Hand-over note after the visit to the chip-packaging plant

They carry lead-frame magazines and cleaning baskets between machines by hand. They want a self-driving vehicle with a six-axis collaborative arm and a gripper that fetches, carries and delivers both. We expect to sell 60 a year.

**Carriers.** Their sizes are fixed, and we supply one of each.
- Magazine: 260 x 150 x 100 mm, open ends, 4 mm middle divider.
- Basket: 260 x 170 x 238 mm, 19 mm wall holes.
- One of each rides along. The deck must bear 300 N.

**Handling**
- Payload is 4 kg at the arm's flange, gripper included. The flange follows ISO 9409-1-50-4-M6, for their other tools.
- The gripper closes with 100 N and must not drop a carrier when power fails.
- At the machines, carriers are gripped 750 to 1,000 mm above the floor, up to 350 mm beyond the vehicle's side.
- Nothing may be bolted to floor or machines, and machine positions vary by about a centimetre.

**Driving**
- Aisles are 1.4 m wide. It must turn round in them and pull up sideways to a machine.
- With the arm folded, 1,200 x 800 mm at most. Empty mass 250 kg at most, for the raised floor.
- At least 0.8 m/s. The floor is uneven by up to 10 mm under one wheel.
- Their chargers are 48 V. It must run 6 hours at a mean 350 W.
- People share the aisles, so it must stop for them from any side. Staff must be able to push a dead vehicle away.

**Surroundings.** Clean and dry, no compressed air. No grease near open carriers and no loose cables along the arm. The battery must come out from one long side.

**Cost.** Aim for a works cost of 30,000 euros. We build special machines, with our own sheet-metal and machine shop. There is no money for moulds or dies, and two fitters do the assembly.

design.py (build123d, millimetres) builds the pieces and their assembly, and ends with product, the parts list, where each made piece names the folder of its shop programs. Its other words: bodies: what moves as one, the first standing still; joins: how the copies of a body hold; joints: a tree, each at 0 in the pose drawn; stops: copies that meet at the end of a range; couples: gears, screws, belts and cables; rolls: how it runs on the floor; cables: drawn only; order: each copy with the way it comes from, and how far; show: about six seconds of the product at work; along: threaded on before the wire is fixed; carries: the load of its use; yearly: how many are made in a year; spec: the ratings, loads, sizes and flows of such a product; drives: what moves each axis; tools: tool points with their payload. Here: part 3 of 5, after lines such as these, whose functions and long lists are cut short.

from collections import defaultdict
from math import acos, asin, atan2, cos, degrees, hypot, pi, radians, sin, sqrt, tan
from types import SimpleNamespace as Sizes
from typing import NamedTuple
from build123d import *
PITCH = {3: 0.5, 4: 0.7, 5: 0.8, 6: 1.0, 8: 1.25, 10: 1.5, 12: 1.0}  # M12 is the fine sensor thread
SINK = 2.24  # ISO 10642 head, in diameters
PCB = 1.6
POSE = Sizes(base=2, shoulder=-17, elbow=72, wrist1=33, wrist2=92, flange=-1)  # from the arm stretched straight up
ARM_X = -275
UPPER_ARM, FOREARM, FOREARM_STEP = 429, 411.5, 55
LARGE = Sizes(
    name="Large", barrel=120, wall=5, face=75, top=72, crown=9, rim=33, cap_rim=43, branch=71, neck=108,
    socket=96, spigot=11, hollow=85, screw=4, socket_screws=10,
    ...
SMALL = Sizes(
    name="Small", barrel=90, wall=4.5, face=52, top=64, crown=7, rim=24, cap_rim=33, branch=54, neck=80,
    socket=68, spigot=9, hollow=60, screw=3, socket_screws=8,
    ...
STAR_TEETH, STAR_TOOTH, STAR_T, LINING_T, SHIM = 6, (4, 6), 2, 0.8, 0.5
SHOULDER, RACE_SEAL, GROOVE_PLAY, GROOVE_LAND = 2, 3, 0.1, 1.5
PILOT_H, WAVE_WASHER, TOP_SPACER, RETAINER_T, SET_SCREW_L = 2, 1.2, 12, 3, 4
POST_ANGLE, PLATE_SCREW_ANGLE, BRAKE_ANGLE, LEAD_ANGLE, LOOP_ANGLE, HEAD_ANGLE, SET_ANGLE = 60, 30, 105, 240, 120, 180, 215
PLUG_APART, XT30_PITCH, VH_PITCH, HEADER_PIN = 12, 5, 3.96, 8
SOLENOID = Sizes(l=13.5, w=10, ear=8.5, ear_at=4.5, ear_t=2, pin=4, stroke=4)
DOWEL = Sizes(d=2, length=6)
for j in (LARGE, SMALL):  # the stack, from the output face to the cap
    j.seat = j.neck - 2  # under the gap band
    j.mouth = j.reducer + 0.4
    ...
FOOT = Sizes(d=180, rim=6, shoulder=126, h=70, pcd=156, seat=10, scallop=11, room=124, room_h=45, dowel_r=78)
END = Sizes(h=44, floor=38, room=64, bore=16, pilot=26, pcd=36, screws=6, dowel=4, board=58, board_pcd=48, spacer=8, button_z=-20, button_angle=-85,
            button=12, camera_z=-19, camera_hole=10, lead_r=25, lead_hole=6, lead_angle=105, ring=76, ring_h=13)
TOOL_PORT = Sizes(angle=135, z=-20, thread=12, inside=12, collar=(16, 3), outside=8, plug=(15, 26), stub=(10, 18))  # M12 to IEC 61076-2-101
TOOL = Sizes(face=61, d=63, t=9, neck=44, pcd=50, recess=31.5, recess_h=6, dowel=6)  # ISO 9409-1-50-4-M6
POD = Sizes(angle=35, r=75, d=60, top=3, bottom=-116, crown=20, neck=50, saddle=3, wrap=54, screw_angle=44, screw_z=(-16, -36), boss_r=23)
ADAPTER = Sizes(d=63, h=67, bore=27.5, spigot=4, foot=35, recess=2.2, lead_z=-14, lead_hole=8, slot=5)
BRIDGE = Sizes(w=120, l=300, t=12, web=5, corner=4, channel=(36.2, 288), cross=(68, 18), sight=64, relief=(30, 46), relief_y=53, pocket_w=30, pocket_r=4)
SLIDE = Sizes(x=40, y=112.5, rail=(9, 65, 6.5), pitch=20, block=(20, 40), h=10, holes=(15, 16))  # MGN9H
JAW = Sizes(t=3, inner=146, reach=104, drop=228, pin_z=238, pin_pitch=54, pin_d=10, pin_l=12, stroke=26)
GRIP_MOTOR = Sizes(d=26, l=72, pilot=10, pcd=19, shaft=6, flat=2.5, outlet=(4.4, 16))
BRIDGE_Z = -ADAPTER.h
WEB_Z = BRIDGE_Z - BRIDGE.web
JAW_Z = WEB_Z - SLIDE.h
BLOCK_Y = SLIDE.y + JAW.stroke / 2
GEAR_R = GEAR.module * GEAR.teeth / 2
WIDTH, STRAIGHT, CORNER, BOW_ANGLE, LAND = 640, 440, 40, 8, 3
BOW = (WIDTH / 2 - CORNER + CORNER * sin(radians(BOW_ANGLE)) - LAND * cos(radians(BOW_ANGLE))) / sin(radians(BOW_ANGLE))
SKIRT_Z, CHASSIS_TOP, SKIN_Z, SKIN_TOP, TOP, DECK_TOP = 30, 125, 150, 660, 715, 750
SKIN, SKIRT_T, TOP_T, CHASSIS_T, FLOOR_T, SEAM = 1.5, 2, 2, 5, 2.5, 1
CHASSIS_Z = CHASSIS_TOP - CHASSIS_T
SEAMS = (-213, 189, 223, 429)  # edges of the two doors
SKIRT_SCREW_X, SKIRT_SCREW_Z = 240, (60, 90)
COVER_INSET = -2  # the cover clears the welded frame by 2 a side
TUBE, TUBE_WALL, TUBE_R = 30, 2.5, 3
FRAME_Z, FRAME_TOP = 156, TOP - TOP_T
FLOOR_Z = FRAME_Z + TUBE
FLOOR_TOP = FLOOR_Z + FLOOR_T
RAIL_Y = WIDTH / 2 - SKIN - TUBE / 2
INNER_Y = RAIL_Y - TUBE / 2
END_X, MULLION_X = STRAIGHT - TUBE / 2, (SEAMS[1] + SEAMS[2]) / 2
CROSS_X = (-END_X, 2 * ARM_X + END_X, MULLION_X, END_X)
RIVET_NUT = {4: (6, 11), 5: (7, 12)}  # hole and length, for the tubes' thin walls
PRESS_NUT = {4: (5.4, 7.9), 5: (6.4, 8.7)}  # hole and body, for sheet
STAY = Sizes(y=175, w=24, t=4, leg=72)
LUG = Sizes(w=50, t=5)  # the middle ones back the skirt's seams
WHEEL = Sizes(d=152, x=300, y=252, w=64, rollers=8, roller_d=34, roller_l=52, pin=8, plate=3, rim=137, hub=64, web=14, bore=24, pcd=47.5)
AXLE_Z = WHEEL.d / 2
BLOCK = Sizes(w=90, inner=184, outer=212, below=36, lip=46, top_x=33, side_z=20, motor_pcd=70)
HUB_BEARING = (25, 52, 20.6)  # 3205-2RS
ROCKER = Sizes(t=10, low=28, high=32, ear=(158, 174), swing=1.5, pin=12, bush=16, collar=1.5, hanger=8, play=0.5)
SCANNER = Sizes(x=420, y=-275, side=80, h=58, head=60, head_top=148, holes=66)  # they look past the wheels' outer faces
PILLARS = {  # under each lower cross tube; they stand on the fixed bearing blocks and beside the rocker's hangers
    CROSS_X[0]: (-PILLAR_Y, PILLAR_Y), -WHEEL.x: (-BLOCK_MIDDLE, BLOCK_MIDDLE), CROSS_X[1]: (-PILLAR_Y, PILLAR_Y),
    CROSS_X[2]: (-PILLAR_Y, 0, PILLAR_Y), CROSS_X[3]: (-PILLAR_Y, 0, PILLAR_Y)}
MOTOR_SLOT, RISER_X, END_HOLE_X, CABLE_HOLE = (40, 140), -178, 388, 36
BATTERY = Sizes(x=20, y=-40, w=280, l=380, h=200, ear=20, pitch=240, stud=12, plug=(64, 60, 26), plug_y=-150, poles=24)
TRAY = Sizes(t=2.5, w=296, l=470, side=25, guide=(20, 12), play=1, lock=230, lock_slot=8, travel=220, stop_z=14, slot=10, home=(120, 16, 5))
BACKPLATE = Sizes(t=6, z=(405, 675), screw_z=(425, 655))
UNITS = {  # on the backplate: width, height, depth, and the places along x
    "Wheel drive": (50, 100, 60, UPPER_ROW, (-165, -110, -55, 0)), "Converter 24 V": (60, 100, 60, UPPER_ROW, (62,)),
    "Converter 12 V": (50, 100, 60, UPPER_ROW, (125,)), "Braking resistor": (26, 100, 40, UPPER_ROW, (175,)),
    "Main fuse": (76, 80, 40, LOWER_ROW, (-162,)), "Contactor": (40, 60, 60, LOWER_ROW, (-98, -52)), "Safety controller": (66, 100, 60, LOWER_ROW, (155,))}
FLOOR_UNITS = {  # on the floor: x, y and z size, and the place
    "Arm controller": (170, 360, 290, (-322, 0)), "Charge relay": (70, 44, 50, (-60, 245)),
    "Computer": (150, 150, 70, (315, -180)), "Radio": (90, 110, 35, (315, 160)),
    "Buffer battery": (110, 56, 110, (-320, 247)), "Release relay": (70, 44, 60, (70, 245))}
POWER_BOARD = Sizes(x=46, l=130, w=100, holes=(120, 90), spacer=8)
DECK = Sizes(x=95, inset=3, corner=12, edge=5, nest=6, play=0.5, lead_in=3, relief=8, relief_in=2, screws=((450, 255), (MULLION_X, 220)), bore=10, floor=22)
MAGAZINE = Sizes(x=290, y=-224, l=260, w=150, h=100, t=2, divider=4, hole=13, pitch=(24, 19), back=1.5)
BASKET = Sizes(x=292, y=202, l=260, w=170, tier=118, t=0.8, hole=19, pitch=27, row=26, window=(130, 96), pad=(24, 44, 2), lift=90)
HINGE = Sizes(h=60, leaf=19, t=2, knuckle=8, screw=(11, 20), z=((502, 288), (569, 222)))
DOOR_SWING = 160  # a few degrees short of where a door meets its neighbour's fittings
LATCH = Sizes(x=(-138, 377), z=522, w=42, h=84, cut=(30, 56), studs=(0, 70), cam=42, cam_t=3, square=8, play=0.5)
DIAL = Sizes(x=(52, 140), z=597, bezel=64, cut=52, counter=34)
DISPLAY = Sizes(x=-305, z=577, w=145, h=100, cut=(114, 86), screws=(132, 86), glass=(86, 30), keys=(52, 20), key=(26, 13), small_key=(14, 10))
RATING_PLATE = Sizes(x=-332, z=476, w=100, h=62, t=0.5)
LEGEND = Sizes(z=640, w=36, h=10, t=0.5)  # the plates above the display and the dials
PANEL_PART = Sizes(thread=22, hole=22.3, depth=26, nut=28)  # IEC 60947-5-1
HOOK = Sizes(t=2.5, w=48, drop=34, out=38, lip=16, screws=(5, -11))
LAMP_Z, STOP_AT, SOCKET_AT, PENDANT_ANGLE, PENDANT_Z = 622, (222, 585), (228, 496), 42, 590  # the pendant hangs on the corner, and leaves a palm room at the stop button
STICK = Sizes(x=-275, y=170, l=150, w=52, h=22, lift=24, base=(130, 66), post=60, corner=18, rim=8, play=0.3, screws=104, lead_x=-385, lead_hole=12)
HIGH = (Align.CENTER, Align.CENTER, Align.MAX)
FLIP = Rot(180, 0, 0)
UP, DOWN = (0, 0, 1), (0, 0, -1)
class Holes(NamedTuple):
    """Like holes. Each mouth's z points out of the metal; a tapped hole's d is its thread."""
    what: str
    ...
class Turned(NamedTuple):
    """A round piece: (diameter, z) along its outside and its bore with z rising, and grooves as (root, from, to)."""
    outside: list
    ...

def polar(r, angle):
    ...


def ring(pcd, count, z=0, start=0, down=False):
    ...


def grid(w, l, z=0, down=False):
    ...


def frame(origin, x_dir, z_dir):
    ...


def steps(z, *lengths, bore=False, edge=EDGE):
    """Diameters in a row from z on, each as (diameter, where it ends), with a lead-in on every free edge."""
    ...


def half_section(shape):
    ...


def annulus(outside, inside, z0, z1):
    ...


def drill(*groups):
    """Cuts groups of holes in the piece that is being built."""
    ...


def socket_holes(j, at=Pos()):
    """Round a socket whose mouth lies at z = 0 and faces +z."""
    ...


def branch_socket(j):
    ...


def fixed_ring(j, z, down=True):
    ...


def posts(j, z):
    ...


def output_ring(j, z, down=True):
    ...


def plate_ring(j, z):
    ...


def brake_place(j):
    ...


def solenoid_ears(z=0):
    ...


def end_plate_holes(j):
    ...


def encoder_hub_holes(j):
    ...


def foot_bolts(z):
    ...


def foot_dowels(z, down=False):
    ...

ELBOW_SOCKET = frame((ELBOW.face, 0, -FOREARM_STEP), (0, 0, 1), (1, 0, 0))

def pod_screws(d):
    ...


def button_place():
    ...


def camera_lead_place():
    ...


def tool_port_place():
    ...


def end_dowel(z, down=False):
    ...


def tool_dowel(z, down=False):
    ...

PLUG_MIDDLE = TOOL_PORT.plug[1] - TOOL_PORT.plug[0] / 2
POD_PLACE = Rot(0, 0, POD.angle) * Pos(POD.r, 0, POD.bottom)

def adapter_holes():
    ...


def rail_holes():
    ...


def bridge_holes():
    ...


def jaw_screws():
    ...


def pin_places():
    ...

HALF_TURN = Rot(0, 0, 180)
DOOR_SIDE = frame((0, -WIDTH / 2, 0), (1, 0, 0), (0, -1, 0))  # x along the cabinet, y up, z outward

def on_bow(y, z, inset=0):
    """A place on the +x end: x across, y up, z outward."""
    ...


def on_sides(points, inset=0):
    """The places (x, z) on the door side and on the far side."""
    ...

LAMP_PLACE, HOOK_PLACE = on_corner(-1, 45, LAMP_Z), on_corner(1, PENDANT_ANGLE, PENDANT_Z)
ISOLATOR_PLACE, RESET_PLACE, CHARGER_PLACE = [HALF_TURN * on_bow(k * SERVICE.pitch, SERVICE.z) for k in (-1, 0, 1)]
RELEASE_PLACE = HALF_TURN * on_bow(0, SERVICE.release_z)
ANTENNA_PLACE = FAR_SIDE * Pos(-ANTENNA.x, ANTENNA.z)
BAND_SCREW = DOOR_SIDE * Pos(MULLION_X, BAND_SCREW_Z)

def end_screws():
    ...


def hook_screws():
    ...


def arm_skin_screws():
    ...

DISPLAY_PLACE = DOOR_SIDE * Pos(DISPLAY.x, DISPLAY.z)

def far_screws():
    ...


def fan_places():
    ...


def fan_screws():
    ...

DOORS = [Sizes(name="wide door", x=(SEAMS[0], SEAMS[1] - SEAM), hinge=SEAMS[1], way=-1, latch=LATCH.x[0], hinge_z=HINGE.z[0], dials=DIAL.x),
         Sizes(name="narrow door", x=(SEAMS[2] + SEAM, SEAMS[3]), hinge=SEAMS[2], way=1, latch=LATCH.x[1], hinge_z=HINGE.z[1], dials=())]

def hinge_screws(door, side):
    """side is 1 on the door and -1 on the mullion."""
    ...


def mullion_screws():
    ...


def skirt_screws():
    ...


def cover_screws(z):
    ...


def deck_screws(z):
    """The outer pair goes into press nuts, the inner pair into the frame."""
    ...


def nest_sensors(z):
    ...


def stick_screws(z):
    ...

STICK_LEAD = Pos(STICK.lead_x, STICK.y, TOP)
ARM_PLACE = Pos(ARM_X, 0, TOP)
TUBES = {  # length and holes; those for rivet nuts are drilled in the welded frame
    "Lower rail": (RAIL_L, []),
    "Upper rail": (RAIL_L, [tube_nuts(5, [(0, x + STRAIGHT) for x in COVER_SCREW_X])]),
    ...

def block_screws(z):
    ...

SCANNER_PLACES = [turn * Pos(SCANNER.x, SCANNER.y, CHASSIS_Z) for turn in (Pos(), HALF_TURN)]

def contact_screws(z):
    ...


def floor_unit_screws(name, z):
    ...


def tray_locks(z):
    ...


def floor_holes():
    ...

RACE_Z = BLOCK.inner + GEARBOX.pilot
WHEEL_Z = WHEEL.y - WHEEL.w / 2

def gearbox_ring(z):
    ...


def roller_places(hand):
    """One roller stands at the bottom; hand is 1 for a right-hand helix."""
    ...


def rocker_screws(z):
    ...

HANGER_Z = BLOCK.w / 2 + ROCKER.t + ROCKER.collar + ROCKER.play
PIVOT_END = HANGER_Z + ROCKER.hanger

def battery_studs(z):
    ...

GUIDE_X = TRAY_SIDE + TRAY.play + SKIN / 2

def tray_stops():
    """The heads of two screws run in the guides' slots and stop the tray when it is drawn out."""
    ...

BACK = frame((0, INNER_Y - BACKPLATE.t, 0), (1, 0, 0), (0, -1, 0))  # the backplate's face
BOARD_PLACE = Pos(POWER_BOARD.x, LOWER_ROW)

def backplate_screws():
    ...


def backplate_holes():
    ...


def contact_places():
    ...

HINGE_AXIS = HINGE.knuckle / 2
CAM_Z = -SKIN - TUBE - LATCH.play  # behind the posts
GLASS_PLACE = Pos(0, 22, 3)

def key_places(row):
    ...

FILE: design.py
def make_basket_pad():
    with BuildPart() as strap:
        with BuildSketch():
            RectangleRounded(*BASKET.pad[:2], 3)
        extrude(amount=BASKET.pad[2])
    return strap.part


# ---------------------------------------------------------------- standard parts
CAP_HEAD = {3: (5.5, 2.5), 4: (7, 3), 5: (8.5, 4), 6: (10, 5), 8: (13, 6), 10: (16, 8)}  # head, key


def make_screw(kind, d, length):
    """ISO 4762 cap, ISO 7380 button or ISO 10642 countersunk socket screw."""
    head, key = CAP_HEAD[d]
    tip = [(0.78 * d, -length), (d, 0.11 * d - length)]
    top = {"Cap": [(d, 0), (head, 0), (head, 0.9 * d), (head - 0.2 * d, d)],
           "Button": [(d, 0), (1.9 * d, 0), (1.9 * d, 0.08 * d), (1.6 * d, 0.3 * d), (0.8 * d, 0.55 * d)],
           "Sunk": [(d, -0.62 * d), (SINK * d, 0)]}[kind]
    with BuildPart() as screw:
        revolve(half_section(Turned(tip + top)), Axis.Z)
        with BuildSketch(Plane.XY.offset(top[-1][1])):
            RegularPolygon((key if kind == "Cap" else 0.63 * d) / 2, 6, major_radius=False)
        extrude(amount=-0.45 * d, mode=Mode.SUBTRACT)
    return screw.part


def make_tapping_screw():
    with BuildPart() as screw:
        revolve(half_section(Turned([(1.5, -9.5), (2.9, -8), (2.9, 0), (5.6, 0), (5.6, 1.3), (3.5, 2.2)])), Axis.Z)
    return screw.part


def make_nut(d):
    """ISO 4032."""
    flats, height = {4: (7, 3.2), 5: (8, 4.7)}[d]
    with BuildPart() as nut:
        with BuildSketch():
            RegularPolygon(flats / 2, 6, major_radius=False)
            Circle(d / 2, mode=Mode.SUBTRACT)
        extrude(amount=height)
    return nut.part


def make_press_stud():
    with BuildPart() as stud:
        revolve(half_section(Turned([(5, 0), (5, BATTERY.stud - 0.6), (3.8, BATTERY.stud)])), Axis.Z)
    return stud.part


def make_press_nut(d):
    hole, body = PRESS_NUT[d]
    with BuildPart() as nut:
        revolve(half_section(Turned([(hole, -0.9), (hole, 0), (body, 0), (body, 2)], [(d, -0.9), (d, 2)])), Axis.Z)
    return nut.part


RIVET_SLEEVE = 4  # the part that folds, above the thread


def make_rivet_nut(d):
    hole, length = RIVET_NUT[d]
    with BuildPart() as nut:  # drawn without the bulge that setting raises behind the wall
        revolve(half_section(Turned([(hole, -length), (hole, -0.5), (hole + 1, 0)], [(d, -length), (d, -RIVET_SLEEVE), (d + 0.6, -RIVET_SLEEVE), (d + 0.6, 0)])), Axis.Z)
    return nut.part


def rivet_nut_thread(d):
    return [{"male": False, "d": d, "pitch": PITCH[d], "from": [0, 0, -RIVET_SLEEVE], "to": [0, 0, -RIVET_NUT[d][1]]}]


def make_set_screw():
    """ISO 4026 M3 x 4."""
    with BuildPart() as screw:
        revolve(half_section(Turned([(2.3, -SET_SCREW_L), (3, 0.36 - SET_SCREW_L), (3, 0)])), Axis.Z)
        with BuildSketch():
            RegularPolygon(0.75, 6, major_radius=False)
        extrude(amount=-1.56, mode=Mode.SUBTRACT)
    return screw.part


SPACER_STUD = 5


def spacer_threads(length):
    return [{"male": True, "d": 3, "pitch": 0.5, "from": [0, 0, 0], "to": [0, 0, -SPACER_STUD]},
            {"male": False, "d": 3, "pitch": 0.5, "from": [0, 0, length], "to": [0, 0, length - 6.5]}]

def make_spacer(length):
    with BuildPart() as spacer:
        with BuildSketch():
            RegularPolygon(2.5, 6, major_radius=False)
        extrude(amount=length)
        Cylinder(1.5, SPACER_STUD, align=HIGH)
        drill(Holes("thread", [Pos(0, 0, length)], 3, 6.5))
    return spacer.part


def make_dowel(d, length):
    with BuildPart() as dowel:
        revolve(half_section(Turned(steps(0, (d, length), edge=0.1 * d))), Axis.Z)
    return dowel.part


def make_circlip(outside, inside, t):
    with BuildPart() as clip:  # drawn without lugs
        revolve(annulus(outside, inside, -t, 0), Axis.Z)
        Box(outside, 4, 4, align=(Align.MAX, Align.CENTER, Align.CENTER), mode=Mode.SUBTRACT)
    return clip.part


def make_e_clip():
    with BuildPart() as clip:
        revolve(annulus(18.8, 9, 0, 1.1), Axis.Z)
        Box(10, 7.6, 4, align=(Align.MIN, Align.CENTER, Align.CENTER), mode=Mode.SUBTRACT)
    return clip.part


def make_o_ring(bore, cord):
    with BuildPart() as seal:
        Torus((bore + cord) / 2, cord / 2)
    return seal.part


def make_bearing_ring(size, inner):
    # the row of balls is drawn as a ridge on the inner ring
    bore, outside, width = size
    between, ball = bore + 0.32 * (outside - bore) + (0 if inner else 0.06), 0.2 * (outside - bore)
    track = [(between, 0), (between, (width - ball) / 2), (between + ball, (width - ball) / 2), (between + ball, (width + ball) / 2), (between, (width + ball) / 2), (between, width)]
    with BuildPart() as race:
        revolve(half_section(Turned(track, [(bore, 0), (bore, width)]) if inner else Turned([(outside, 0), (outside, width)], track)), Axis.Z)
    return race.part


# ---------------------------------------------------------------- layout: every copy with its place, its body and its step of assembly
PLACES, BODIES = defaultdict(list), defaultdict(list, chassis=[])
JOINS, JOINTS, COUPLES, DRIVES, STOPS, CABLES, ORDER = [], [], [], [], [], [], []


def point(at, p=(0, 0, 0)):
    return [round(v, 4) for v in (at * Pos(*p)).position]


def way(at, v=UP):
    return [round(c, 6) for c in (at * Pos(*v)).position - at.position]


def copy(piece, body, at=Pos()):
    PLACES[piece].append(at)
    BODIES[body].append(name := f"{piece}-{len(PLACES[piece])}")
    return name


def bring(order, names, toward=None, travel=0, **more):
    order.append({"put": names, **({"from": list(toward), "travel": travel} if toward else {}), **more})


def put(order, piece, body, at=Pos(), toward=None, travel=60, **more):
    """One copy; toward is the side that it comes from, in its own axes."""
    bring(order, [name := copy(piece, body, at)], toward and way(at, toward), travel, **more)
    return name


def aside(order, name):
    """The steps of a group that is built on the bench."""
    order.append({"group": name, "steps": (own := [])})
    return own


def fasten(order, piece, body, mouths, lift=0, travel=40, then=(), **more):
    """Screws, nuts, pins or spacers; those that come the same way go in at one step. then: the rest of the way out of the cabinet."""
    groups = defaultdict(list)
    for mouth in mouths:
        groups[tuple(way(mouth))].append(copy(piece, body, mouth * Pos(0, 0, lift)))
    for toward, names in groups.items():
        if then:
            bring(order, names, path=[[travel * c for c in toward], *then])
        else:
            bring(order, names, toward, travel, **more)
    return sum(groups.values(), [])


def join(how, first, *others):
    JOINS.extend([first, other, how] for other in others)


def hinge(name, on, moves, at, axis=UP, **more):
    JOINTS.append({"name": name, "type": "hinge", "on": on, "moves": moves, "at": point(at), "axis": way(at, axis), **more})


def bearing(order, name, inner_body, outer_body, at, toward):
    rings = [copy(f"{name} inner ring", inner_body, at), copy(f"{name} outer ring", outer_body, at)]
    bring(order, rings, way(at, toward), 110)
    return rings


def close_socket(order, j, body, at):
    """The screws round a socket, once the spigot is in."""
    fasten(order, f"Sunk screw M{j.screw}x10", body, [at * m for m in socket_holes(j)[0].mouths], -0.2, 20)


def dowel_socket(order, j, body, at, owner):
    join("press", owner, put(order, "Dowel 2x6", body, at * socket_holes(j)[1].mouths[0] * Pos(0, 0, -DOWEL.length / 2 - 0.5), UP, 10))


def joint_module(order, name, j, at, socket, body, output):
    """Builds a module as a group: its housing lies at `at` on `body`, its flange in `socket` on `output`."""
    n, rotor, out, up, down = j.name, f"{name} rotor", socket * Pos(0, 0, j.face), way(at), way(at, DOWN)
    own = aside(order, name)
    case = put(own, f"{n} motor case", body, at)
    join("press", case, put(own, f"{n} shaft seal", body, at * Pos(0, 0, j.nose_z), DOWN, 20))
    stator = put(own, f"{n} stator", body, at, UP)
    put(own, f"{n} wave washer", body, at * Pos(0, 0, j.front_z - WAVE_WASHER), UP)
    bench = aside(own, f"{name} shaft")
    shaft = put(bench, f"{n} rotor shaft", rotor, at)
    magnets = put(bench, f"{n} rotor", rotor, at, UP)
    front = bearing(bench, f"{n} shaft bearing", rotor, body, at * Pos(0, 0, j.front_z), DOWN)
    bring(own, [f"@{name} shaft"], up, 110)
    bench = aside(own, f"{name} end plate")
    plate = put(bench, f"{n} end plate", body, at)
    rear = bearing(bench, f"{n} shaft bearing", rotor, body, at * Pos(0, 0, j.rear_z), DOWN)
    put(bench, f"{n} snap ring", body, at * Pos(0, 0, j.rear_z), DOWN, 20)
    join("press", plate, put(bench, f"{n} lead bush", body, at * end_plate_holes(j)[-1].mouths[0] * FLIP, DOWN, 20))
    bring(own, [f"@{name} end plate"], up, 60)
    fasten(own, f"Cap screw M3x{j.plate_screw}", body, [at * m for m in plate_ring(j, j.plate_top)])
    collar = put(own, f"{n} clutch collar", rotor, at, UP)  # pressed on while the shaft's bare front end stands on the anvil
    put(own, f"{n} brim O-ring", body, at * Pos(0, 0, j.flange_z + j.cord_groove[1] - j.cord / 2), DOWN, 40)
    reducer = [copy(f"{n} wave generator", rotor, at), copy(f"{n} flexspline", body, at), copy(f"{n} outer race", body, at),
               copy(f"{n} inner race", output, out), copy(f"{n} circular spline", output, out), copy(f"{n} race seal", body, at * Pos(0, 0, j.race_z + 1 + RACE_SEAL) * FLIP)]
    bring(own, reducer, down, 60)
    put(own, f"{n} cam ring", rotor, at * Pos(0, 0, j.cam_z), DOWN, 20)
    join("press", reducer[0], put(own, f"{n} tube seal", rotor, at * Pos(0, 0, j.spline_z + 1), DOWN, 20))
    housing = put(own, f"{n} housing", body, at, UP, 130)
    fasten(own, f"Cap screw M{j.screw}x{j.fixed_screw}", body, [at * m for m in fixed_ring(j, j.race_z + 1)], travel=60)
    bench = aside(own, f"{name} flange")
    flange = put(bench, f"{n} output flange", output, out)
    put(bench, f"{n} spline O-ring", output, out * Pos(0, 0, j.spline_z - j.cord_groove[1] + j.cord / 2), UP, 20)
    tube = put(bench, f"{n} cable tube", output, out, UP, 20)
    join("press", flange, put(bench, f"{n} cable bush", output, out * Pos(0, 0, -j.face), DOWN, 20))
    put(bench, f"{n} seal", output, out, UP, 140)
    bring(own, [f"@{name} flange"], down, 140)
    fasten(own, f"Cap screw M{j.screw}x{j.output_screw}", output, [out * m for m in output_ring(j, -j.face)])
    put(own, f"{n} lining", rotor, at * Pos(0, 0, j.star_z - LINING_T), UP)
    star = put(own, f"{n} star wheel", f"{name} star", at, UP)
    lining = put(own, f"{n} lining", rotor, at * Pos(0, 0, j.star_z + STAR_T), UP)
    for piece, z in (("pressure washer", j.pressure_z), ("clutch spring", j.pressure_z + j.pressure_t), ("clutch shim", j.clip_z - SHIM), ("circlip", j.clip_z + j.clip[1])):
        put(own, f"{n} {piece}", rotor, at * Pos(0, 0, z), UP)
    hinge(f"{name} clutch", rotor, f"{name} star", at * Pos(0, 0, j.star_z + STAR_T / 2), holds_by=[lining, star])
    ring_in = put(own, f"{n} motor encoder", rotor, at, UP)
    brake = at * brake_place(j)
    bring(own, solenoid := [copy("Brake solenoid", body, brake), copy("Brake pin", f"{name} brake", brake)], up, 60)
    JOINTS.append({"name": f"{name} brake", "type": "slide", "on": body, "moves": f"{name} brake", "at": point(brake, (SOLENOID.l / 2, 0, SOLENOID.w / 2)),
                   "axis": way(brake, (-1, 0, 0)), "range": [0, SOLENOID.stroke], "holds_by": solenoid})
    fasten(own, "Cap screw M3x6", body, [brake * m for m in solenoid_ears(SOLENOID.ear_t)], travel=60)
    fasten(own, f"Spacer M3x{j.spacer}", body, [at * m for m in posts(j, j.plate_top)], travel=60)
    bench = aside(own, f"{name} board")
    board = put(bench, f"{n} driver board", body, at * Pos(0, 0, j.board_z))
    head = at * Rot(0, 0, HEAD_ANGLE) * Pos(j.head_r, 0, j.board_z)
    join("solder", board, put(bench, "Read head", body, head * FLIP, UP, 10), put(bench, "Read head", body, head * Pos(0, 0, PCB), UP, 10))
    bring(own, [f"@{name} board"], up, 50)
    fasten(own, f"Spacer M3x{TOP_SPACER}", body, [at * m for m in posts(j, j.board_z + PCB)])
    put(own, f"{n} output encoder", output, at, UP)
    fasten(own, "Set screw M3x4", output, [at * m for m in encoder_hub_holes(j).mouths], travel=10)
    tail = bearing(own, f"{n} tube bearing", output, body, at * Pos(0, 0, j.retainer_z), UP)
    retainer = put(own, f"{n} retainer", body, at, UP, 70)
    join("press", retainer, put(own, f"{n} guide bush", body, at * Pos(0, 0, j.roof_z) * FLIP, DOWN, 20))
    dowel_socket(own, j, body, at * branch_socket(j), housing)
    join("glue", case, stator)
    join("glue", shaft, magnets, ring_in)
    join("press", shaft, front[0], rear[0], collar, reducer[0])  # the wave generator goes on wet with retaining compound, which seals its flats
    join("glue", tube, flange)
    join("press", tube, tail[0])  # lightly: retainer and bearing are drawn off together to change the board
    join("glue", retainer, tail[1])
    return Sizes(name=name, j=j, at=at, body=body, output=output, socket=socket, rotor=rotor, stator=stator, magnets=magnets, reducer=reducer)


def close_module(m):
    """Once its leads are threaded and plugged in."""
    for piece in ("trim ring", "cap"):
        put(ORDER, f"{m.j.name} {piece}", m.body, m.at, UP, 70)
    fasten(ORDER, "Cap screw M3x10", m.body, [m.at * mouth for mouth in posts(m.j, m.j.retainer_z + RETAINER_T + 2)])


def arm_axis(module, on, moves, limit, angle, sense):
    """The hinge and drive of a module; sense is 1 where the angle counts about the module's own z."""
    j, axis = module.j, (0, 0, sense)
    hinge(module.name, on, moves, module.at * Pos(0, 0, j.race_z + j.race_w / 2), axis, range=[-limit - angle, limit - angle])
    hinge(module.rotor, module.body, module.rotor, module.at * Pos(0, 0, j.stack_z), axis)
    COUPLES.append({"follows": module.rotor, "drive": module.name, "ratio": (j.ratio + 1) * (1 if module.body == on else -1), "unit": True,
                    "between": [module.reducer[0], module.reducer[4 if module.body == on else 1]]})
    DRIVES.append({"joint": module.name, "by": [module.stator, module.magnets], "rated": j.rated, "peak": j.peak, "speed": j.speed, "brake": True})


WRIST = SMALL.face + SMALL.branch
NEXT_WRIST = frame((0, 0, 0), (0, 0, 1), (1, 0, 0))
FOOT_SOCKET = ARM_PLACE * Pos(0, 0, FOOT.h)
J1 = FOOT_SOCKET * Pos(0, 0, LARGE.face) * Rot(0, 0, POSE.base - 90)
J2 = J1 * branch_socket(LARGE) * Pos(0, 0, LARGE.face) * Rot(0, 0, 180 - POSE.shoulder)
J3 = J2 * Pos(UPPER_ARM, 0, 0) * HALF_TURN
ELBOW_PLACE = J3 * Pos(0, 0, -LARGE.face) * Rot(0, 0, 180 - POSE.elbow)
J4 = ELBOW_PLACE * Pos(FOREARM, 0, -FOREARM_STEP) * Rot(0, 180, 0)
J5 = J4 * Pos(0, 0, -WRIST) * Rot(0, 0, POSE.wrist1) * NEXT_WRIST
J6 = J5 * Pos(0, 0, -WRIST) * Rot(0, 0, -POSE.wrist2) * NEXT_WRIST
END_PLACE = J6 * Pos(0, 0, -SMALL.face) * Rot(0, 0, 180 + POSE.flange)
TOOL_PLACE = END_PLACE * Pos(0, 0, -TOOL.face)


def lay_frame():
    """The weldment; returns the chassis plate and the arm plate."""
    along_x, along_y = frame((0, 0, 0), UP, (1, 0, 0)), frame((0, 0, 0), UP, (0, 1, 0))
    low, high = FRAME_Z + TUBE / 2, FRAME_TOP - TUBE / 2

    def part(piece, at, toward=UP, travel=60):
        bring(ORDER, [name := copy(piece, "chassis", at)], toward, travel)
        return name

    chassis = part("Chassis plate", Pos(), None)
    join("weld", chassis, *[part("Skirt lug", at, DOWN) for at in on_sides([(x, 0) for x in (-SKIRT_SCREW_X, 0, SKIRT_SCREW_X)], SKIRT_T + LUG.t)])
    hangers = [part("Hanger", frame((WHEEL.x + side * HANGER_Z, 0, AXLE_Z), (0, side, 0), (side, 0, 0)), DOWN) for side in (-1, 1)]
    join("weld", chassis, *hangers)
    lower = []
    for x, ys in PILLARS.items():
        pillars = [part("Pillar", Pos(x, y, CHASSIS_TOP)) for y in ys]
        lower.append(part("Cross tube", Pos(x, -INNER_Y, low) * along_y))
        join("weld", chassis, *pillars)
        join("weld", lower[-1], *pillars)
    rails = [part("Lower rail", Pos(-STRAIGHT, side * RAIL_Y, low) * along_x) for side in (-1, 1)]
    own = aside(ORDER, "floor")
    floor = put(own, "Floor", "chassis")
    join("press", floor, *fasten(own, "Press nut M4", "chassis", [m * Pos(0, 0, -FLOOR_T) * FLIP for m in floor_holes()[0].mouths]))
    bring(ORDER, ["@floor"], UP, 60)
    join("weld", floor, lower[0], lower[-1])
    join("weld", floor, *[part("Tray guide", Pos(BATTERY.x, BATTERY.y, FLOOR_TOP) * turn * Pos(GUIDE_X, 0)) for turn in (Pos(), HALF_TURN)])
    join("weld", floor, part("Tray stop", frame((BATTERY.x, BATTERY.y + TRAY.l / 2, FLOOR_TOP), (-1, 0, 0), (0, 1, 0))))
    uppers = []
    for side, rail, kinds in zip((-1, 1), rails, (("Post", "Panel post", "Hinge post", "Post"), ("Post", "Panel post", "Panel post", "Panel post"))):
        standing = [part(kind, Pos(x, side * RAIL_Y, FLOOR_Z) * Rot(0, 0, 90 * side)) for kind, x in zip(kinds, (-END_X, SEAMS[0], MULLION_X, END_X))]
        uppers.append(part("Upper rail", Pos(-STRAIGHT, side * RAIL_Y, high) * along_x))
        join("weld", rail, *lower, *standing)
        join("weld", uppers[-1], *standing)
        if side < 0:
            join("weld", standing[1], part("Keeper", DOOR_SIDE * Pos(SEAMS[0] + TUBE / 2, LATCH.z, -SKIN - TUBE), (1, 0, 0)))
    upper = [part("Cover cross tube" if x in (-END_X, MULLION_X) else "Cross tube", Pos(x, -INNER_Y, high) * along_y) for x in CROSS_X]
    for rail in uppers:
        join("weld", rail, *upper)
    plate = part("Arm plate", ARM_PLACE)
    join("weld", plate, *upper[:2])
    for turn, k in ((HALF_TURN, 0), (Pos(), -1)):
        for y in (-STAY.y, STAY.y):
            at = turn * on_bow(y, 0, SKIN + 0.04) * frame((0, 0, 0), UP, (0, 1, 0))
            join("weld", part("Stay", at, way(at, (1, 0, 0)), 90), lower[k], upper[k])
    return chassis, plate


def set_rivet_nuts():
    """In the coated frame; each goes into the tube whose axis lies nearest."""
    tubes = {f"{kind}-{k + 1}": Axis(at.position, way(at)) for kind, (_, holes) in TUBES.items() for k, at in enumerate(PLACES[kind]) if holes and holes[0].sink}
    behind_skins = [m * Pos(0, 0, -SKIN) for m in arm_skin_screws()[6:] + far_screws() + mullion_screws()]
    for d, mouths in ((4, behind_skins + [BACK * m * Pos(0, 0, -BACKPLATE.t) for m in backplate_screws()]), (5, cover_screws(FRAME_TOP) + deck_screws(FRAME_TOP)[2:])):
        for mouth in mouths:
            tube = min(tubes, key=lambda name: (mouth.position - tubes[name].position).cross(tubes[name].direction).length)
            join("crimp", tube, put(ORDER, f"Rivet nut M{d}", "chassis", mouth, UP, 20))


def wheel_drive(order, name, body, x, side):
    at, hand = frame((x, 0, AXLE_Z), (-side, 0, 0), (0, side, 0)), side * (1 if x > 0 else -1)
    own = aside(order, name)
    block = put(own, "Bearing block", body, at)
    rings = bearing(own, "Hub bearing", name, body, at * Pos(0, 0, RACE_Z), DOWN)
    shaft = put(own, "Wheel shaft", name, at, UP)
    put(own, "Circlip", name, at * Pos(0, 0, RACE_Z), DOWN, 20)
    unit = [copy("Wheel motor", body, at), copy("Wheel gearbox", body, at), copy("Gearbox shaft", name, at)]
    bring(own, unit, way(at, DOWN), 50)
    fasten(own, "Cap screw M5x35", body, [at * m for m in gearbox_ring(BLOCK.outer)])
    join("press", shaft, rings[0])
    hinge(name, body, name, at * Pos(0, 0, RACE_Z + HUB_BEARING[2] / 2), (0, 0, side))
    DRIVES.append({"joint": name, "by": [unit[0], unit[2]], "rated": 14, "peak": 42, "speed": 720, "brake": True})
    return Sizes(name=name, at=at, hand=hand, body=body, block=block)


def fit_wheel(drive):
    """The four rollers on the floor lie in a diamond, so that every wheel's thrust turns the vehicle."""
    hand = "Left" if drive.hand < 0 else "Right"
    drive.rollers = [copy(f"{hand} roller", drive.name, drive.at * at) for at in roller_places(drive.hand)]
    bring(ORDER, [copy(f"{hand} wheel hub", drive.name, drive.at), *drive.rollers], path=[way(drive.at, (0, 0, 8)), [0, 0, -140]])
    fasten(ORDER, "Cap screw M5x20", drive.name, [drive.at * m for m in ring(WHEEL.pcd, 4, WHEEL_Z + WHEEL.web, 45)], travel=90)


def lay_running_gear(chassis):
    drives = []
    for side, label in ((-1, "door side"), (1, "far side")):
        drives.append(wheel_drive(ORDER, f"arm end {label} wheel", "chassis", -WHEEL.x, side))
        bring(ORDER, [f"@{drives[-1].name}"], DOWN, 100)
    fasten(ORDER, "Cap screw M8x16", "chassis", block_screws(CHASSIS_TOP), travel=100)
    own, bars = aside(ORDER, "rocking axle"), []
    for side in (-1, 1):
        at = frame((WHEEL.x + side * BLOCK.w / 2, 0, AXLE_Z), (0, side, 0), (side, 0, 0))
        bars.append(put(own, "Rocker bar", "rocker", at, UP if bars else None))
        join("press", bars[-1], put(own, "Pivot bush", "rocker", at, UP, 20))
        for end, label in ((-1, "door side"), (1, "far side")) if side < 0 else ():
            drives.append(wheel_drive(own, f"deck end {label} wheel", "rocker", WHEEL.x, end))
            bring(own, [f"@{drives[-1].name}"], (1, 0, 0), 60)
        fasten(own, "Cap screw M6x20", "rocker", [at * m for m in rocker_screws(ROCKER.t)])
    bring(ORDER, ["@rocking axle"], DOWN, 100)
    pivot = frame((WHEEL.x, 0, AXLE_Z), UP, (1, 0, 0))
    put(ORDER, "Pivot pin", "chassis", pivot, DOWN, 150)
    for end in (pivot, pivot * FLIP):
        put(ORDER, "E-clip", "chassis", end * Pos(0, 0, PIVOT_END + ROCKER.play + 0.05), (-1, 0, 0), 30)
    hinge("rocker", "chassis", "rocker", pivot, range=[-ROCKER.swing, ROCKER.swing], holds_by="load")
    STOPS.extend({"joint": "rocker", "at": end * ROCKER.swing, "between": [bar, chassis]} for end, bar in zip((-1, 1), bars))
    for drive in drives:
        fit_wheel(drive)
    for at in SCANNER_PLACES:
        put(ORDER, "Scanner", "chassis", at, DOWN)
        fasten(ORDER, "Cap screw M4x12", "chassis", [at * m for m in grid(SCANNER.holes, SCANNER.holes, -7, True)], travel=80)
    bring(ORDER, [copy("Contact block", "chassis"), *[copy("Charging contact", "chassis", at) for at in contact_places()]], DOWN, 60)
    fasten(ORDER, "Cap screw M4x12", "chassis", contact_screws(CHASSIS_Z - 7), travel=80)
    for piece, turn in (("Skirt", Pos()), ("Charging skirt", HALF_TURN)):
        put(ORDER, piece, "chassis", turn, (1, 0, 0), 520)
        fasten(ORDER, "Skirt screw M5x8", "chassis", [turn * m for m in skirt_screws()])
    return drives


def lay_electrics():
    fasten(ORDER, "Chassis grommet", "chassis", grid(2 * END_HOLE_X, 0, CHASSIS_TOP), travel=12)
    put(ORDER, "Floor grommet", "chassis", Pos(END_HOLE_X, 0, FLOOR_TOP), UP, 12)
    own = aside(ORDER, "backplate")
    put(own, "Backplate", "chassis", BACK)
    for name, (_, _, _, z, xs) in UNITS.items():
        for x in xs:
            put(own, name, "chassis", BACK * Pos(x, z), UP)
    fasten(own, "Cap screw M4x8", "chassis", [BACK * m for m in backplate_holes()[0].mouths], 2, 80)
    fasten(own, f"Spacer M3x{POWER_BOARD.spacer}", "chassis", [BACK * m for m in backplate_holes()[1].mouths], travel=80)
    put(own, "Power board", "chassis", BACK * BOARD_PLACE * Pos(0, 0, POWER_BOARD.spacer), UP)
    fasten(own, "Cap screw M3x6", "chassis", [BACK * m for m in backplate_holes()[1].mouths], POWER_BOARD.spacer + PCB, 80)
    bring(ORDER, ["@backplate"], path=[[0, -4, 0], [760, 0, 0]])
    fasten(ORDER, "Cap screw M4x16", "chassis", [BACK * m for m in backplate_screws()], travel=120, then=[[40, 0, 0], [0, -560, 0]])
    own, tray = aside(ORDER, "battery"), Pos(BATTERY.x, BATTERY.y, FLOOR_TOP)
    sheet = put(own, "Battery tray", "chassis", tray)
    join("press", sheet, *[put(own, "Press stud M5", "chassis", tray * at, DOWN, 20) for at in battery_studs(0)])
    join("press", sheet, *fasten(own, "Press nut M5", "chassis", [tray * m * Pos(0, 0, -TRAY.t) * FLIP for m in tray_stops()]))
    put(own, "Battery", "chassis", tray * Pos(0, 0, TRAY.t), UP)
    fasten(own, "Nut M5", "chassis", [tray * m for m in battery_studs(TRAY.t + 3)])
    bring(ORDER, ["@battery"], (0, -1, 0), 540)
    fasten(ORDER, "Cap screw M4x8", "chassis", tray_locks(FLOOR_TOP + TRAY.t))
    fasten(ORDER, "Cap screw M5x8", "chassis", [tray * m for m in tray_stops()], travel=13, then=[[0, 0, 60], [0, -400, 0]])
    for name, (_, _, _, (x, y)) in FLOOR_UNITS.items():
        bring(ORDER, [copy(name, "chassis", Pos(x, y, FLOOR_TOP))], (0, 1 if y > 0 else -1, 0), 560)
        fasten(ORDER, "Cap screw M4x8", "chassis", floor_unit_screws(name, FLOOR_TOP + 2))


def behind_skin(r, nut):
    """How far behind the outer face a nut sits, where the skin is rolled to r."""
    return r - sqrt((r - SKIN) ** 2 - (nut / 2) ** 2)


def lay_skins():
    own = aside(ORDER, "arm skin")
    skin = put(own, "Arm skin", "chassis")
    join("glue", skin, put(own, "Rating plate", "chassis", DOOR_SIDE * Pos(RATING_PLATE.x, RATING_PLATE.z), UP),
         put(own, "Legend plate", "chassis", DOOR_SIDE * Pos(DISPLAY.x, LEGEND.z), UP))
    for piece, at, nut, size in (("Isolator", ISOLATOR_PLACE, "Meter nut", DIAL.bezel), ("Reset button", RESET_PLACE, "Panel nut", PANEL_PART.nut),
                                 ("Charging socket", CHARGER_PLACE, "Panel nut", PANEL_PART.nut), ("Release switch", RELEASE_PLACE, "Panel nut", PANEL_PART.nut)):
        put(own, piece, "chassis", at, UP, 80)
        fasten(own, nut, "chassis", [at * FLIP], behind_skin(BOW, size), 80)
    bring(ORDER, ["@arm skin"], (-1, 0, 0), 320)
    fasten(ORDER, "Button screw M4x6", "chassis", arm_skin_screws()[:6])
    fasten(ORDER, "Painted screw M4x10", "chassis", arm_skin_screws()[6:])
    bring(ORDER, [copy("Display", "chassis", DISPLAY_PLACE), copy("Display glass", "chassis", DISPLAY_PLACE * GLASS_PLACE),
                  *[copy(key, "chassis", DISPLAY_PLACE * at) for row, key in enumerate(("Key", "Small key")) for at in key_places(row)]], way(DISPLAY_PLACE), 50)
    fasten(ORDER, "Button screw M4x10", "chassis", [DISPLAY_PLACE * m for m in grid(*DISPLAY.screws, 4)])
    fasten(ORDER, "Nut M4", "chassis", [DISPLAY_PLACE * m for m in grid(*DISPLAY.screws, -SKIN, True)], travel=60, then=[[0, 0, 220]])
    own = aside(ORDER, "deck skin")
    put(own, "Deck skin", "chassis")
    for piece, at, r in (("Lamp", LAMP_PLACE, CORNER), ("Stop button", on_bow(*STOP_AT), BOW), ("Pendant socket", on_bow(*SOCKET_AT), BOW)):
        put(own, piece, "chassis", at, UP)
        fasten(own, "Panel nut", "chassis", [at * FLIP], behind_skin(r, PANEL_PART.nut))
    put(own, "Pendant hook", "chassis", HOOK_PLACE, UP)
    fasten(own, "Button screw M4x8", "chassis", hook_screws(), HOOK.t)
    fasten(own, "Nut M4", "chassis", [m * FLIP for m in hook_screws()], behind_skin(CORNER, 8))
    bring(ORDER, ["@deck skin"], (1, 0, 0), 100)
    fasten(ORDER, "Button screw M4x6", "chassis", end_screws())
    own = aside(ORDER, "far panel")
    put(own, "Far panel", "chassis")
    for at in fan_places():
        put(own, "Fan", "chassis", at, UP)
    fasten(own, "Button screw M4x8", "chassis", fan_screws())
    put(own, "Antenna", "chassis", ANTENNA_PLACE, UP)
    fasten(own, "Panel nut", "chassis", [ANTENNA_PLACE * FLIP], SKIN)
    bring(ORDER, ["@far panel"], (0, 1, 0), 60)
    fasten(ORDER, "Painted screw M4x10", "chassis", far_screws())


def lay_doors():
    put(ORDER, "Mullion", "chassis", Pos(), (0, -1, 0))
    for door in DOORS:
        own, label, cam_body = aside(ORDER, door.name), door.name.capitalize(), f"{door.name} latch"
        leaf = put(own, label, door.name)
        for z in (FLOOR_TOP + 12, SKIN_TOP - 22):
            join("weld", leaf, put(own, f"{label} rib", door.name, Pos(sum(door.x) / 2, SKIN - WIDTH / 2, z), (0, 1, 0)))  # spot welds
        for z in door.hinge_z:
            at = DOOR_SIDE * Pos(door.hinge, z) * Rot(0, 0, 90 - 90 * door.way)
            bring(own, [copy("Door leaf", door.name, at), copy("Post leaf", "chassis", at * HALF_TURN)], way(at), 30)
        fasten(own, "Button screw M4x8", door.name, hinge_screws(door, 1), HINGE.t)
        fasten(own, "Nut M4", door.name, [m * FLIP for m in hinge_screws(door, 1)], SKIN)
        for x, face in zip(door.dials, ("Charge meter", "Hour meter")):
            at = DOOR_SIDE * Pos(x, DIAL.z)
            bring(own, [copy(face, door.name, at), copy(f"{face} face", door.name, at)], way(at), 60)
            fasten(own, "Meter nut", door.name, [at * FLIP], SKIN, 60)
            join("glue", leaf, put(own, "Legend plate", door.name, DOOR_SIDE * Pos(x, LEGEND.z), UP))
        at = DOOR_SIDE * Pos(door.latch, LATCH.z) * Rot(0, 0, 90 - 90 * door.way)
        bring(own, latch := [copy("Latch", door.name, at), copy("Latch lever", cam_body, at)], way(at), 50)
        fasten(own, "Nut M4", door.name, [at * m for m in grid(*LATCH.studs, -SKIN, True)])
        bring(ORDER, [f"@{door.name}"], (0, -1, 0), 60)
        fasten(ORDER, "Button screw M4x12", "chassis", hinge_screws(door, -1), HINGE.t)
        for piece, lift in (("Latch cam", 0), ("Button screw M5x8", LATCH.cam_t)):  # through the open top
            fasten(ORDER, piece, cam_body, [at * Pos(0, 0, CAM_Z) * FLIP], lift, then=[[-25, 0, 0], [0, 0, 260]])
        hinge(cam_body, door.name, cam_body, at, range=[0, 90], holds_by=latch)
        hinge(door.name, "chassis", door.name, Pos(door.hinge, -WIDTH / 2 - HINGE_AXIS, sum(door.hinge_z) / 2), (0, 0, -door.way), range=[0, DOOR_SWING], after={cam_body: 90}, holds_by="hand")


def lay_top(arm_plate):
    own = aside(ORDER, "top cover")
    plate = put(own, "Top plate", "chassis")
    bands = [put(own, "Deck band", "chassis", Pos(), DOWN), put(own, "Arm band", "chassis", HALF_TURN, DOWN)]
    join("weld", plate, *bands)
    join("press", plate, *fasten(own, "Press nut M5", "chassis", [m * FLIP for m in deck_screws(FRAME_TOP)[:2]]))
    join("press", plate, *fasten(own, "Press nut M4", "chassis", [m * FLIP for m in stick_screws(FRAME_TOP)]))
    put(own, "Grommet", "chassis", STICK_LEAD, UP, 20)
    bring(ORDER, ["@top cover"], UP, 70)
    fasten(ORDER, "Button screw M5x12", "chassis", cover_screws(TOP))
    fasten(ORDER, "Button screw M4x12", "chassis", [BAND_SCREW], -COVER_INSET)
    own = aside(ORDER, "deck")
    put(own, "Deck", "chassis")
    fasten(own, "Nest sensor", "chassis", nest_sensors(DECK_TOP - DECK.nest - 1), travel=60)
    bring(ORDER, ["@deck"], UP, 40)
    fasten(ORDER, "Cap screw M5x30", "chassis", deck_screws(TOP + DECK.floor)[:2])
    fasten(ORDER, "Cap screw M5x35", "chassis", deck_screws(TOP + DECK.floor)[2:])
    join("press", arm_plate, *fasten(ORDER, "Dowel 6x16", "chassis", [ARM_PLACE * m for m in foot_dowels(0)], -10))
    piece = put(ORDER, "Foot", "chassis", ARM_PLACE, UP)
    fasten(ORDER, "Cap screw M10x25", "chassis", [ARM_PLACE * m for m in foot_bolts(FOOT.seat)], travel=80)
    dowel_socket(ORDER, LARGE, "chassis", FOOT_SOCKET, piece)


def lay_end_module(order):
    own, at, body = aside(order, "end module"), END_PLACE, "tool"
    shell = put(own, "End module", body, at)
    put(own, "Light ring", body, at, DOWN)
    flange = put(own, "Tool flange", body, TOOL_PLACE, DOWN)
    join("press", flange, put(own, "Dowel 4x10", body, at * end_dowel(-END.h - 5)[0], UP, 60), put(own, "Flange plug", body, at * Pos(0, 0, 3 - END.h) * FLIP, DOWN, 60))
    fasten(own, "Cap screw M4x12", body, [at * m for m in ring(END.pcd, END.screws, -END.floor)], travel=60)
    fasten(own, f"Spacer M3x{END.spacer}", body, [at * m for m in ring(END.board_pcd, 3, -END.floor, 45)], travel=60)
    put(own, "Tool board", body, at * Pos(0, 0, END.spacer - END.floor), UP)
    fasten(own, "Cap screw M3x6", body, [at * m for m in ring(END.board_pcd, 3, END.spacer - END.floor + PCB, 45)])
    join("press", shell, put(own, "Camera bush", body, at * camera_lead_place() * FLIP, DOWN, 20))
    put(own, "Guide button", body, at * button_place(), UP, 30)
    put(own, "Tool socket", body, at * tool_port_place(), UP, 30)
    dowel_socket(own, SMALL, body, at, shell)
    join("press", flange, put(own, "Dowel 6x12", body, TOOL_PLACE * tool_dowel(6, True)[0], UP, 20))


def lay_camera():
    own, at = aside(ORDER, "camera"), END_PLACE
    put(own, "Camera pod", "tool", at)
    put(own, "Camera", "tool", at * POD_PLACE, DOWN, 90)
    fasten(own, "Tapping screw", "tool", [at * POD_PLACE * m for m in grid(0, 2 * POD.boss_r + 2, -3, True)])
    bring(ORDER, ["@camera"], way(at, (*polar(1, POD.angle), 0)), 60)
    fasten(ORDER, "Button screw M3x8", "tool", [at * m for m in pod_screws(SMALL.neck + 2 * POD.saddle)])

def lay_gripper():
    """It is built on the bench, and goes on with four screws and one plug."""
    at = TOOL_PLACE
    unit = aside(ORDER, "gripper")
    bridge = put(unit, "Bridge", "tool", at)
    sleeve = put(unit, "Adapter", "tool", at, UP, 20)
    motor = [copy("Gripper motor", "tool", at * Pos(0, 0, BRIDGE_Z - ADAPTER.recess)), copy("Gripper motor shaft", "pinion", at * Pos(0, 0, JAW_Z))]
    bring(unit, motor, way(at), 100)
    fasten(unit, "Sunk screw M3x8", "tool", [at * m for m in bridge_holes()[1].mouths])
    pinion = put(unit, "Pinion", "pinion", at * Pos(0, 0, JAW_Z), DOWN, 20)
    join("glue", pinion, motor[1])
    for jaw, turn in (("far jaw", at), ("near jaw", at * HALF_TURN)):
        blocks = []
        for x in (-SLIDE.x, SLIDE.x):
            rail = turn * Pos(x, SLIDE.y, WEB_Z) * FLIP
            blocks.append(copy("Carriage", jaw, turn * Pos(x, BLOCK_Y, WEB_Z) * FLIP))
            bring(unit, [copy("Rail", "tool", rail), blocks[-1]], way(rail), 20)
            fasten(unit, "Cap screw M4x10", "tool", [rail * m for m in rail_holes().mouths], BRIDGE.web)
        own = aside(unit, jaw)
        put(own, "Jaw", jaw, turn)
        rack = put(own, "Rack", jaw, turn * Pos(0, 0, JAW_Z), UP)
        fasten(own, "Cap screw M3x10", jaw, [turn * m for m in jaw_screws()[1]])
        fasten(own, "Jaw pin", jaw, [turn * m for m in pin_places()])
        fasten(own, "Cap screw M4x8", jaw, [turn * m * FLIP for m in pin_places()], JAW.t)
        bring(unit, [f"@{jaw}"], way(at, DOWN), 20)
        fasten(unit, "Cap screw M3x6", jaw, [turn * m for m in jaw_screws()[0]])
        JOINTS.append({"name": jaw, "type": "slide", "on": "tool", "moves": jaw, "at": point(turn, (0, BLOCK_Y, WEB_Z - 4)), "axis": way(turn, (0, -1, 0)), "range": [0, JAW.stroke]})
        STOPS.extend({"joint": jaw, "at": end, "between": [blocks[0], bridge]} for end in (0, JAW.stroke))
        COUPLES.append({"follows": jaw, "drive": "grip", "ratio": radians(GEAR_R), "between": [rack, pinion]})
    join("press", sleeve, put(unit, "Adapter bush", "tool", at * adapter_holes()[-1].mouths[0] * FLIP, DOWN, 20))
    bring(ORDER, ["@gripper"], way(at, DOWN), 20)
    fasten(ORDER, "Sunk screw M6x80", "tool", [at * m for m in bridge_holes()[0].mouths], travel=100)
    put(ORDER, "Tool plug", "tool", END_PLACE * tool_port_place(), UP, 30)
    hinge("grip", "tool", "pinion", at * Pos(0, 0, BRIDGE_Z), DOWN, range=[0, degrees(JAW.stroke / GEAR_R)])
    DRIVES.append({"joint": "grip", "by": motor, "rated": 1.8, "peak": 2.2, "speed": 255, "brake": True})  # the tool board limits a jaw to 120 N


def lay_arm():
    """From the foot outward; each socket is screwed as soon as its spigot is in."""
    sockets = []

    def mate(names, j, body, socket, outward):
        bring(ORDER, names, way(socket, (0, 0, outward)), 30)
        close_socket(ORDER, j, body, socket)
        sockets.append((j, body, socket))

    base = joint_module(ORDER, "base", LARGE, J1, FOOT_SOCKET, "shoulder link", "chassis")
    mate(["@base"], LARGE, "chassis", FOOT_SOCKET, 1)
    shoulder = joint_module(ORDER, "shoulder", LARGE, J2, J1 * branch_socket(LARGE), "upper arm", "shoulder link")
    mate(["@shoulder"], LARGE, "shoulder link", shoulder.socket, 1)
    mate([copy("Upper arm tube", "upper arm", J2 * branch_socket(LARGE))], LARGE, "upper arm", J2 * branch_socket(LARGE), 1)
    elbow = joint_module(ORDER, "elbow", LARGE, J3, ELBOW_PLACE, "upper arm", "forearm")
    mate(["@elbow"], LARGE, "upper arm", J3 * branch_socket(LARGE), -1)
    own = aside(ORDER, "elbow casting")
    casting = put(own, "Elbow", "forearm", ELBOW_PLACE)
    dowel_socket(own, LARGE, "forearm", ELBOW_PLACE, casting)
    dowel_socket(own, SMALL, "forearm", ELBOW_PLACE * ELBOW_SOCKET, casting)
    mate(["@elbow casting"], LARGE, "forearm", ELBOW_PLACE, -1)
    mate([copy("Forearm tube", "forearm", ELBOW_PLACE * ELBOW_SOCKET)], SMALL, "forearm", ELBOW_PLACE * ELBOW_SOCKET, 1)
    wrists = []
    for name, at, socket, body, output in (("wrist 1", J4, J5 * branch_socket(SMALL), "forearm", "wrist link"),
                                           ("wrist 2", J5, J6 * branch_socket(SMALL), "wrist link", "hand link"), ("flange", J6, END_PLACE, "hand link", "tool")):
        wrists.append(joint_module(ORDER, name, SMALL, at, socket, body, output))
        mate([f"@{name}"], SMALL, body, at * branch_socket(SMALL), -1)
    lay_end_module(ORDER)
    mate(["@end module"], SMALL, "tool", END_PLACE, -1)
    for module in (base, shoulder, elbow, *wrists):
        close_module(module)
    for k, (j, body, socket) in enumerate(sockets):
        put(ORDER, f"{j.name} {'seam' if k in (2, 3, 5, 6) else 'gap'} band", body, socket, in_place="opened")
    arm_axis(base, "chassis", "shoulder link", 270, POSE.base, 1)
    arm_axis(shoulder, "shoulder link", "upper arm", 180, POSE.shoulder, -1)
    arm_axis(elbow, "upper arm", "forearm", 155, POSE.elbow, -1)
    arm_axis(wrists[0], "forearm", "wrist link", 180, POSE.wrist1, 1)
    arm_axis(wrists[1], "wrist link", "hand link", 180, POSE.wrist2, -1)
    arm_axis(wrists[2], "hand link", "tool", 270, POSE.flange, 1)
    lay_camera()
    lay_gripper()
    return [base, shoulder, elbow, *wrists]


def lay_loose_things():
    at = Pos(STICK.x, STICK.y, TOP)
    cradle = put(ORDER, "Stick cradle", "chassis", at, UP, 20)
    fasten(ORDER, "Button screw M4x10", "chassis", stick_screws(TOP + 5))
    stick = [copy("Stick", "chassis", at * Pos(0, 0, STICK.lift)), copy("Stick button", "chassis", at * Pos(STICK.l / 2 - 24, 0, STICK.lift + STICK.h))]
    bring(ORDER, stick, UP, 30)
    join("rests", stick[0], cradle)
    join("rests", put(ORDER, "Pendant", "chassis", HOOK_PLACE * Pos(0, HOOK.t / 2 - HOOK.drop, 5.5), (0, 1, 0), 70), "Pendant hook-1")
    own, at = aside(ORDER, "magazine"), Pos(MAGAZINE.x, MAGAZINE.y, DECK_TOP - DECK.nest)
    floor = put(own, "Magazine floor", "chassis", at)
    join("weld", floor, put(own, "Magazine divider", "chassis", at, UP), put(own, "Magazine body", "chassis", at, UP, 110))
    bring(ORDER, ["@magazine"], UP, 20)
    join("rests", floor, "Deck-1")
    own, at = aside(ORDER, "basket"), Pos(BASKET.x, BASKET.y, DECK_TOP - DECK.nest)
    below = [floor := put(own, "Basket floor", "basket", at)] * 2
    for tier in (0, 1):
        walls = [put(own, "Basket wall", "basket", at * Pos(0, 0, BASKET.t + tier * BASKET.tier) * turn, UP, 130) for turn in (Pos(), HALF_TURN)]
        for wall, under in zip(walls, below):
            join("weld", wall, under)
        below = walls
        strap = frame((BASKET.l / 2 - BASKET.pad[0] / 2 - 2, BASKET.w / 2, (tier + 0.65) * BASKET.tier), (1, 0, 0), (0, 1, 0))
        join("weld", walls[1], put(own, "Basket pad", "basket", at * strap, UP))
    join("weld", put(own, "Basket lid", "basket", at * Pos(0, 0, BASKET.t + 2 * BASKET.tier), UP), *below)
    bring(ORDER, ["@basket"], UP, 20)
    JOINTS.append({"name": "basket", "type": "slide", "on": "chassis", "moves": "basket", "at": point(at), "axis": list(UP), "range": [0, BASKET.lift], "loose": True})


chassis_plate, arm_plate = lay_frame()
set_rivet_nuts()
WHEELS = lay_running_gear(chassis_plate)
lay_electrics()
lay_skins()
lay_doors()
lay_top(arm_plate)
MODULES = lay_arm()
lay_loose_things()


BEND = 3.1  # radius, in diameters
RED, BLUE, VIOLET, ORANGE, LEAD = "red plastic", "blue plastic", "violet plastic", "orange plastic", "black rubber"


def cable(d, finish, *corners):
    """A cable along straight runs between corners, each as (body, point), with a round bend at every corner."""
    points = [Vector(p) for _, p in corners]
    ways = [(b - a).normalized() for a, b in zip(points, points[1:])]
    through = [(corners[0][0], points[0], ways[0])]
    for (body, _), p, a, b in zip(corners[1:], points[1:], ways, ways[1:]):
        back = BEND * d * tan(radians(a.get_angle(b)) / 2)
        ends = [(p - a * back, a), (p + b * back, b)] if back > 0.3 * d else [(p, (a + b).normalized())]
        through += [(body, q, w) for q, w in ends if (q - through[-1][1]).length > 1]
    through.append((corners[-1][0], points[-1], ways[-1]))
    CABLES.append({"d": d, "finish": finish, "through": [[body, [round(v, 2) for v in p], [round(v, 4) for v in w]] for body, p, w in through]})


def loom(d, finish, start, end, *via, out=(40, 40)):
    """From one terminal to another in the cabinet; a terminal's z points the way that its cable leaves."""
    cable(d, finish, *[("chassis", p) for p in (point(start), point(start, (0, 0, out[0])), *via, point(end, (0, 0, out[1])), point(end))])


def board_sockets(j):
    """Where the leads plug into a driver board. All but the brake's face the cap; only the large board has the fused outlet for the wrist."""
    turn = Rot(0, 0, LOOP_ANGLE)
    return Sizes(tube=[turn * Pos(j.loop, side * PLUG_APART / 2) for side in (-1, 1)], wrist=turn * Pos(j.loop + 14, -PLUG_APART / 2),
                 branch=[Pos(j.lane - j.loop, side * PLUG_APART / 2) for side in (-1, 1)],
                 motor=Rot(0, 0, LEAD_ANGLE) * Pos(j.lead_r, 0), brake=Rot(0, 0, BRAKE_ANGLE) * Pos(j.star / 2 + SOLENOID.l - 3, 13))


TOOL_SOCKETS = Sizes(supply=[Pos(-11, side * PLUG_APART / 2 - 2) for side in (-1, 1)], camera=Rot(0, 0, POD.angle) * Pos(15, 0), button=Rot(0, 0, END.button_angle) * Pos(18, 0),
                     gripper=Rot(0, 0, TOOL_PORT.angle) * Pos(20, 0), light=Rot(0, 0, END.lead_angle) * Pos(END.lead_r, 0))
POWER_SOCKETS = Sizes(plus=Pos(-50, -32), minus=Pos(-50, -4), arm=Pos(46, -26), outlets=[Pos(x, 38) for x in (-42, -21, 0, 21, 42)])


def poles(power, bus, pitch):
    """Plus, minus and bus of a pair of sockets."""
    return [(power * Pos(side * pitch / 2, 0)).position for side in (1, -1)] + [bus.position]


def wire_arm():
    # The XT30 plugs pass the large tubes. From the elbow on the wires are threaded with their crimped contacts, which then click into their JST housings
    def pitch(j):
        return XT30_PITCH if j is LARGE else VH_PITCH

    def from_branch(m, core):
        j, (x, y, _) = m.j, poles(*board_sockets(m.j).branch, pitch(m.j))[core]
        beside = (core - 1) * j.beside
        return [(m.body, point(m.at, p)) for p in ((x, y, j.board_z + PCB), (x, y, j.loop_z), (j.lane, beside, j.loop_z), (j.lane, beside, 0), (j.branch + 4, beside, 0))]

    def down_the_tube(m, core, across, fused=False):
        """The cable twists in the tube, and leaves it on the side `across`."""
        j, turn, sockets = m.j, m.at * Rot(0, 0, LOOP_ANGLE), board_sockets(m.j)
        x, y, _ = (poles(sockets.wrist, sockets.tube[1], VH_PITCH) if fused else poles(*sockets.tube, pitch(j)))[core]
        beside = (core - 1) * j.beside
        return [(m.body, point(m.at, (x, y, j.board_z + PCB))), (m.body, point(m.at, (x, y, j.loop_z))), (m.body, point(turn, (0, beside, j.loop_z))),
                (m.body, point(turn, (0, beside, j.board_z))), (m.output, list(Vector(point(m.at, (0, 0, 8 - j.face))) + Vector(across) * beside))]

    base, shoulder, elbow, wrist1, wrist2, flange = MODULES
    for core, finish in enumerate((RED, LEAD, VIOLET)):  # two silicone wires, 2.5 mm2 to the elbow and 0.75 behind its 10 A fuse, and the bus
        large, small, side = *[j.bus_d if finish == VIOLET else j.wire_d for j in (LARGE, SMALL)], core - 1
        across = way(J1 * Rot(0, 0, LOOP_ANGLE), (0, 1, 0))
        controller = Vector(ARM_X, 0, FLOOR_TOP + FLOOR_UNITS["Arm controller"][2]) + Vector(across) * side * PLUG_APART
        cable(large, finish, *down_the_tube(base, core, across), ("chassis", list(ARM_PLACE.position + Vector(across) * side * LARGE.beside)), ("chassis", list(controller)))
        for d, m, to in ((large, shoulder, base), (small, wrist1, wrist2), (small, wrist2, flange)):
            cable(d, finish, *down_the_tube(m, core, way(to.at, (0, 1, 0))), *from_branch(to, core)[-2::-1])
        cable(large, finish, *from_branch(shoulder, core), *from_branch(elbow, core)[::-1])
        cable(small, finish, *down_the_tube(elbow, core, way(J4, (0, 1, 0)), fused=True), ("forearm", point(ELBOW_PLACE, (0, side * LARGE.beside, -FOREARM_STEP))),
              *from_branch(wrist1, core)[::-1])
        x, y, _ = poles(*TOOL_SOCKETS.supply, VH_PITCH)[core]
        cable(small, finish, *down_the_tube(flange, core, way(END_PLACE, (0, 1, 0))),
              *[("tool", point(END_PLACE, p)) for p in ((0, side * SMALL.beside, -8), (x, y, -20), (x, y, END.spacer - END.floor + PCB))])
    for m in MODULES:
        j, sockets = m.j, board_sockets(m.j)
        coil, rim, under = j.plate_top + SOLENOID.w - 2, j.board / 2 + 0.4 + j.phase_d / 2 - j.lead_r, j.board_z - 4 * j.phase_d
        for k in (-1, 0, 1):  # the three phases: bunched through the bush, then round the board's rim
            (x, y), pin = polar(0.6 * j.phase_d, 120 * k), k * j.phase_pitch
            path = ((x, y, j.stack_z + j.stack + j.coil), (x, y, under), (rim, pin, under), (rim, pin, j.loop_z), (0, pin, j.loop_z), (0, pin, j.board_z + PCB + HEADER_PIN))
            cable(j.phase_d, ORANGE, *[(m.body, point(m.at * sockets.motor, p)) for p in path])
        cable(1.6, BLUE, *[(m.body, point(m.at * sockets.brake, p)) for p in ((0, SOLENOID.w / 2 - 13, coil), (0, 0, coil), (0, 0, j.board_z))])
    under, port, side_hole = END.spacer - END.floor, Rot(0, 0, TOOL_PORT.angle), ADAPTER.lead_z - TOOL.face
    inside, outside = SMALL.neck / 2 - TOOL_PORT.inside, SMALL.neck / 2 + PLUG_MIDDLE
    for d, at, path in ((4, port, [(outside, 0, TOOL_PORT.z - TOOL_PORT.stub[1]), (outside, 0, side_hole), (GRIP_MOTOR.outlet[1], 0, side_hole)]),
                        (2, TOOL_SOCKETS.gripper, [(inside - TOOL_SOCKETS.gripper.position.length, 0, TOOL_PORT.z), (0, 0, TOOL_PORT.z), (0, 0, under + PCB)]),
                        (2, TOOL_SOCKETS.light, [(0, 0, -END.h), (0, 0, under)]),
                        (1.6, TOOL_SOCKETS.button, [(8, 0, END.button_z), (0, 0, END.button_z), (0, 0, under + PCB)]),
                        (2.5, TOOL_SOCKETS.camera, [(POD.r - 15, 0, POD.bottom + 70), (POD.r - 15, 0, END.camera_z), (0, 0, END.camera_z), (0, 0, under + PCB)])):
        cable(d, LEAD, *[("tool", point(END_PLACE * at, p)) for p in path])
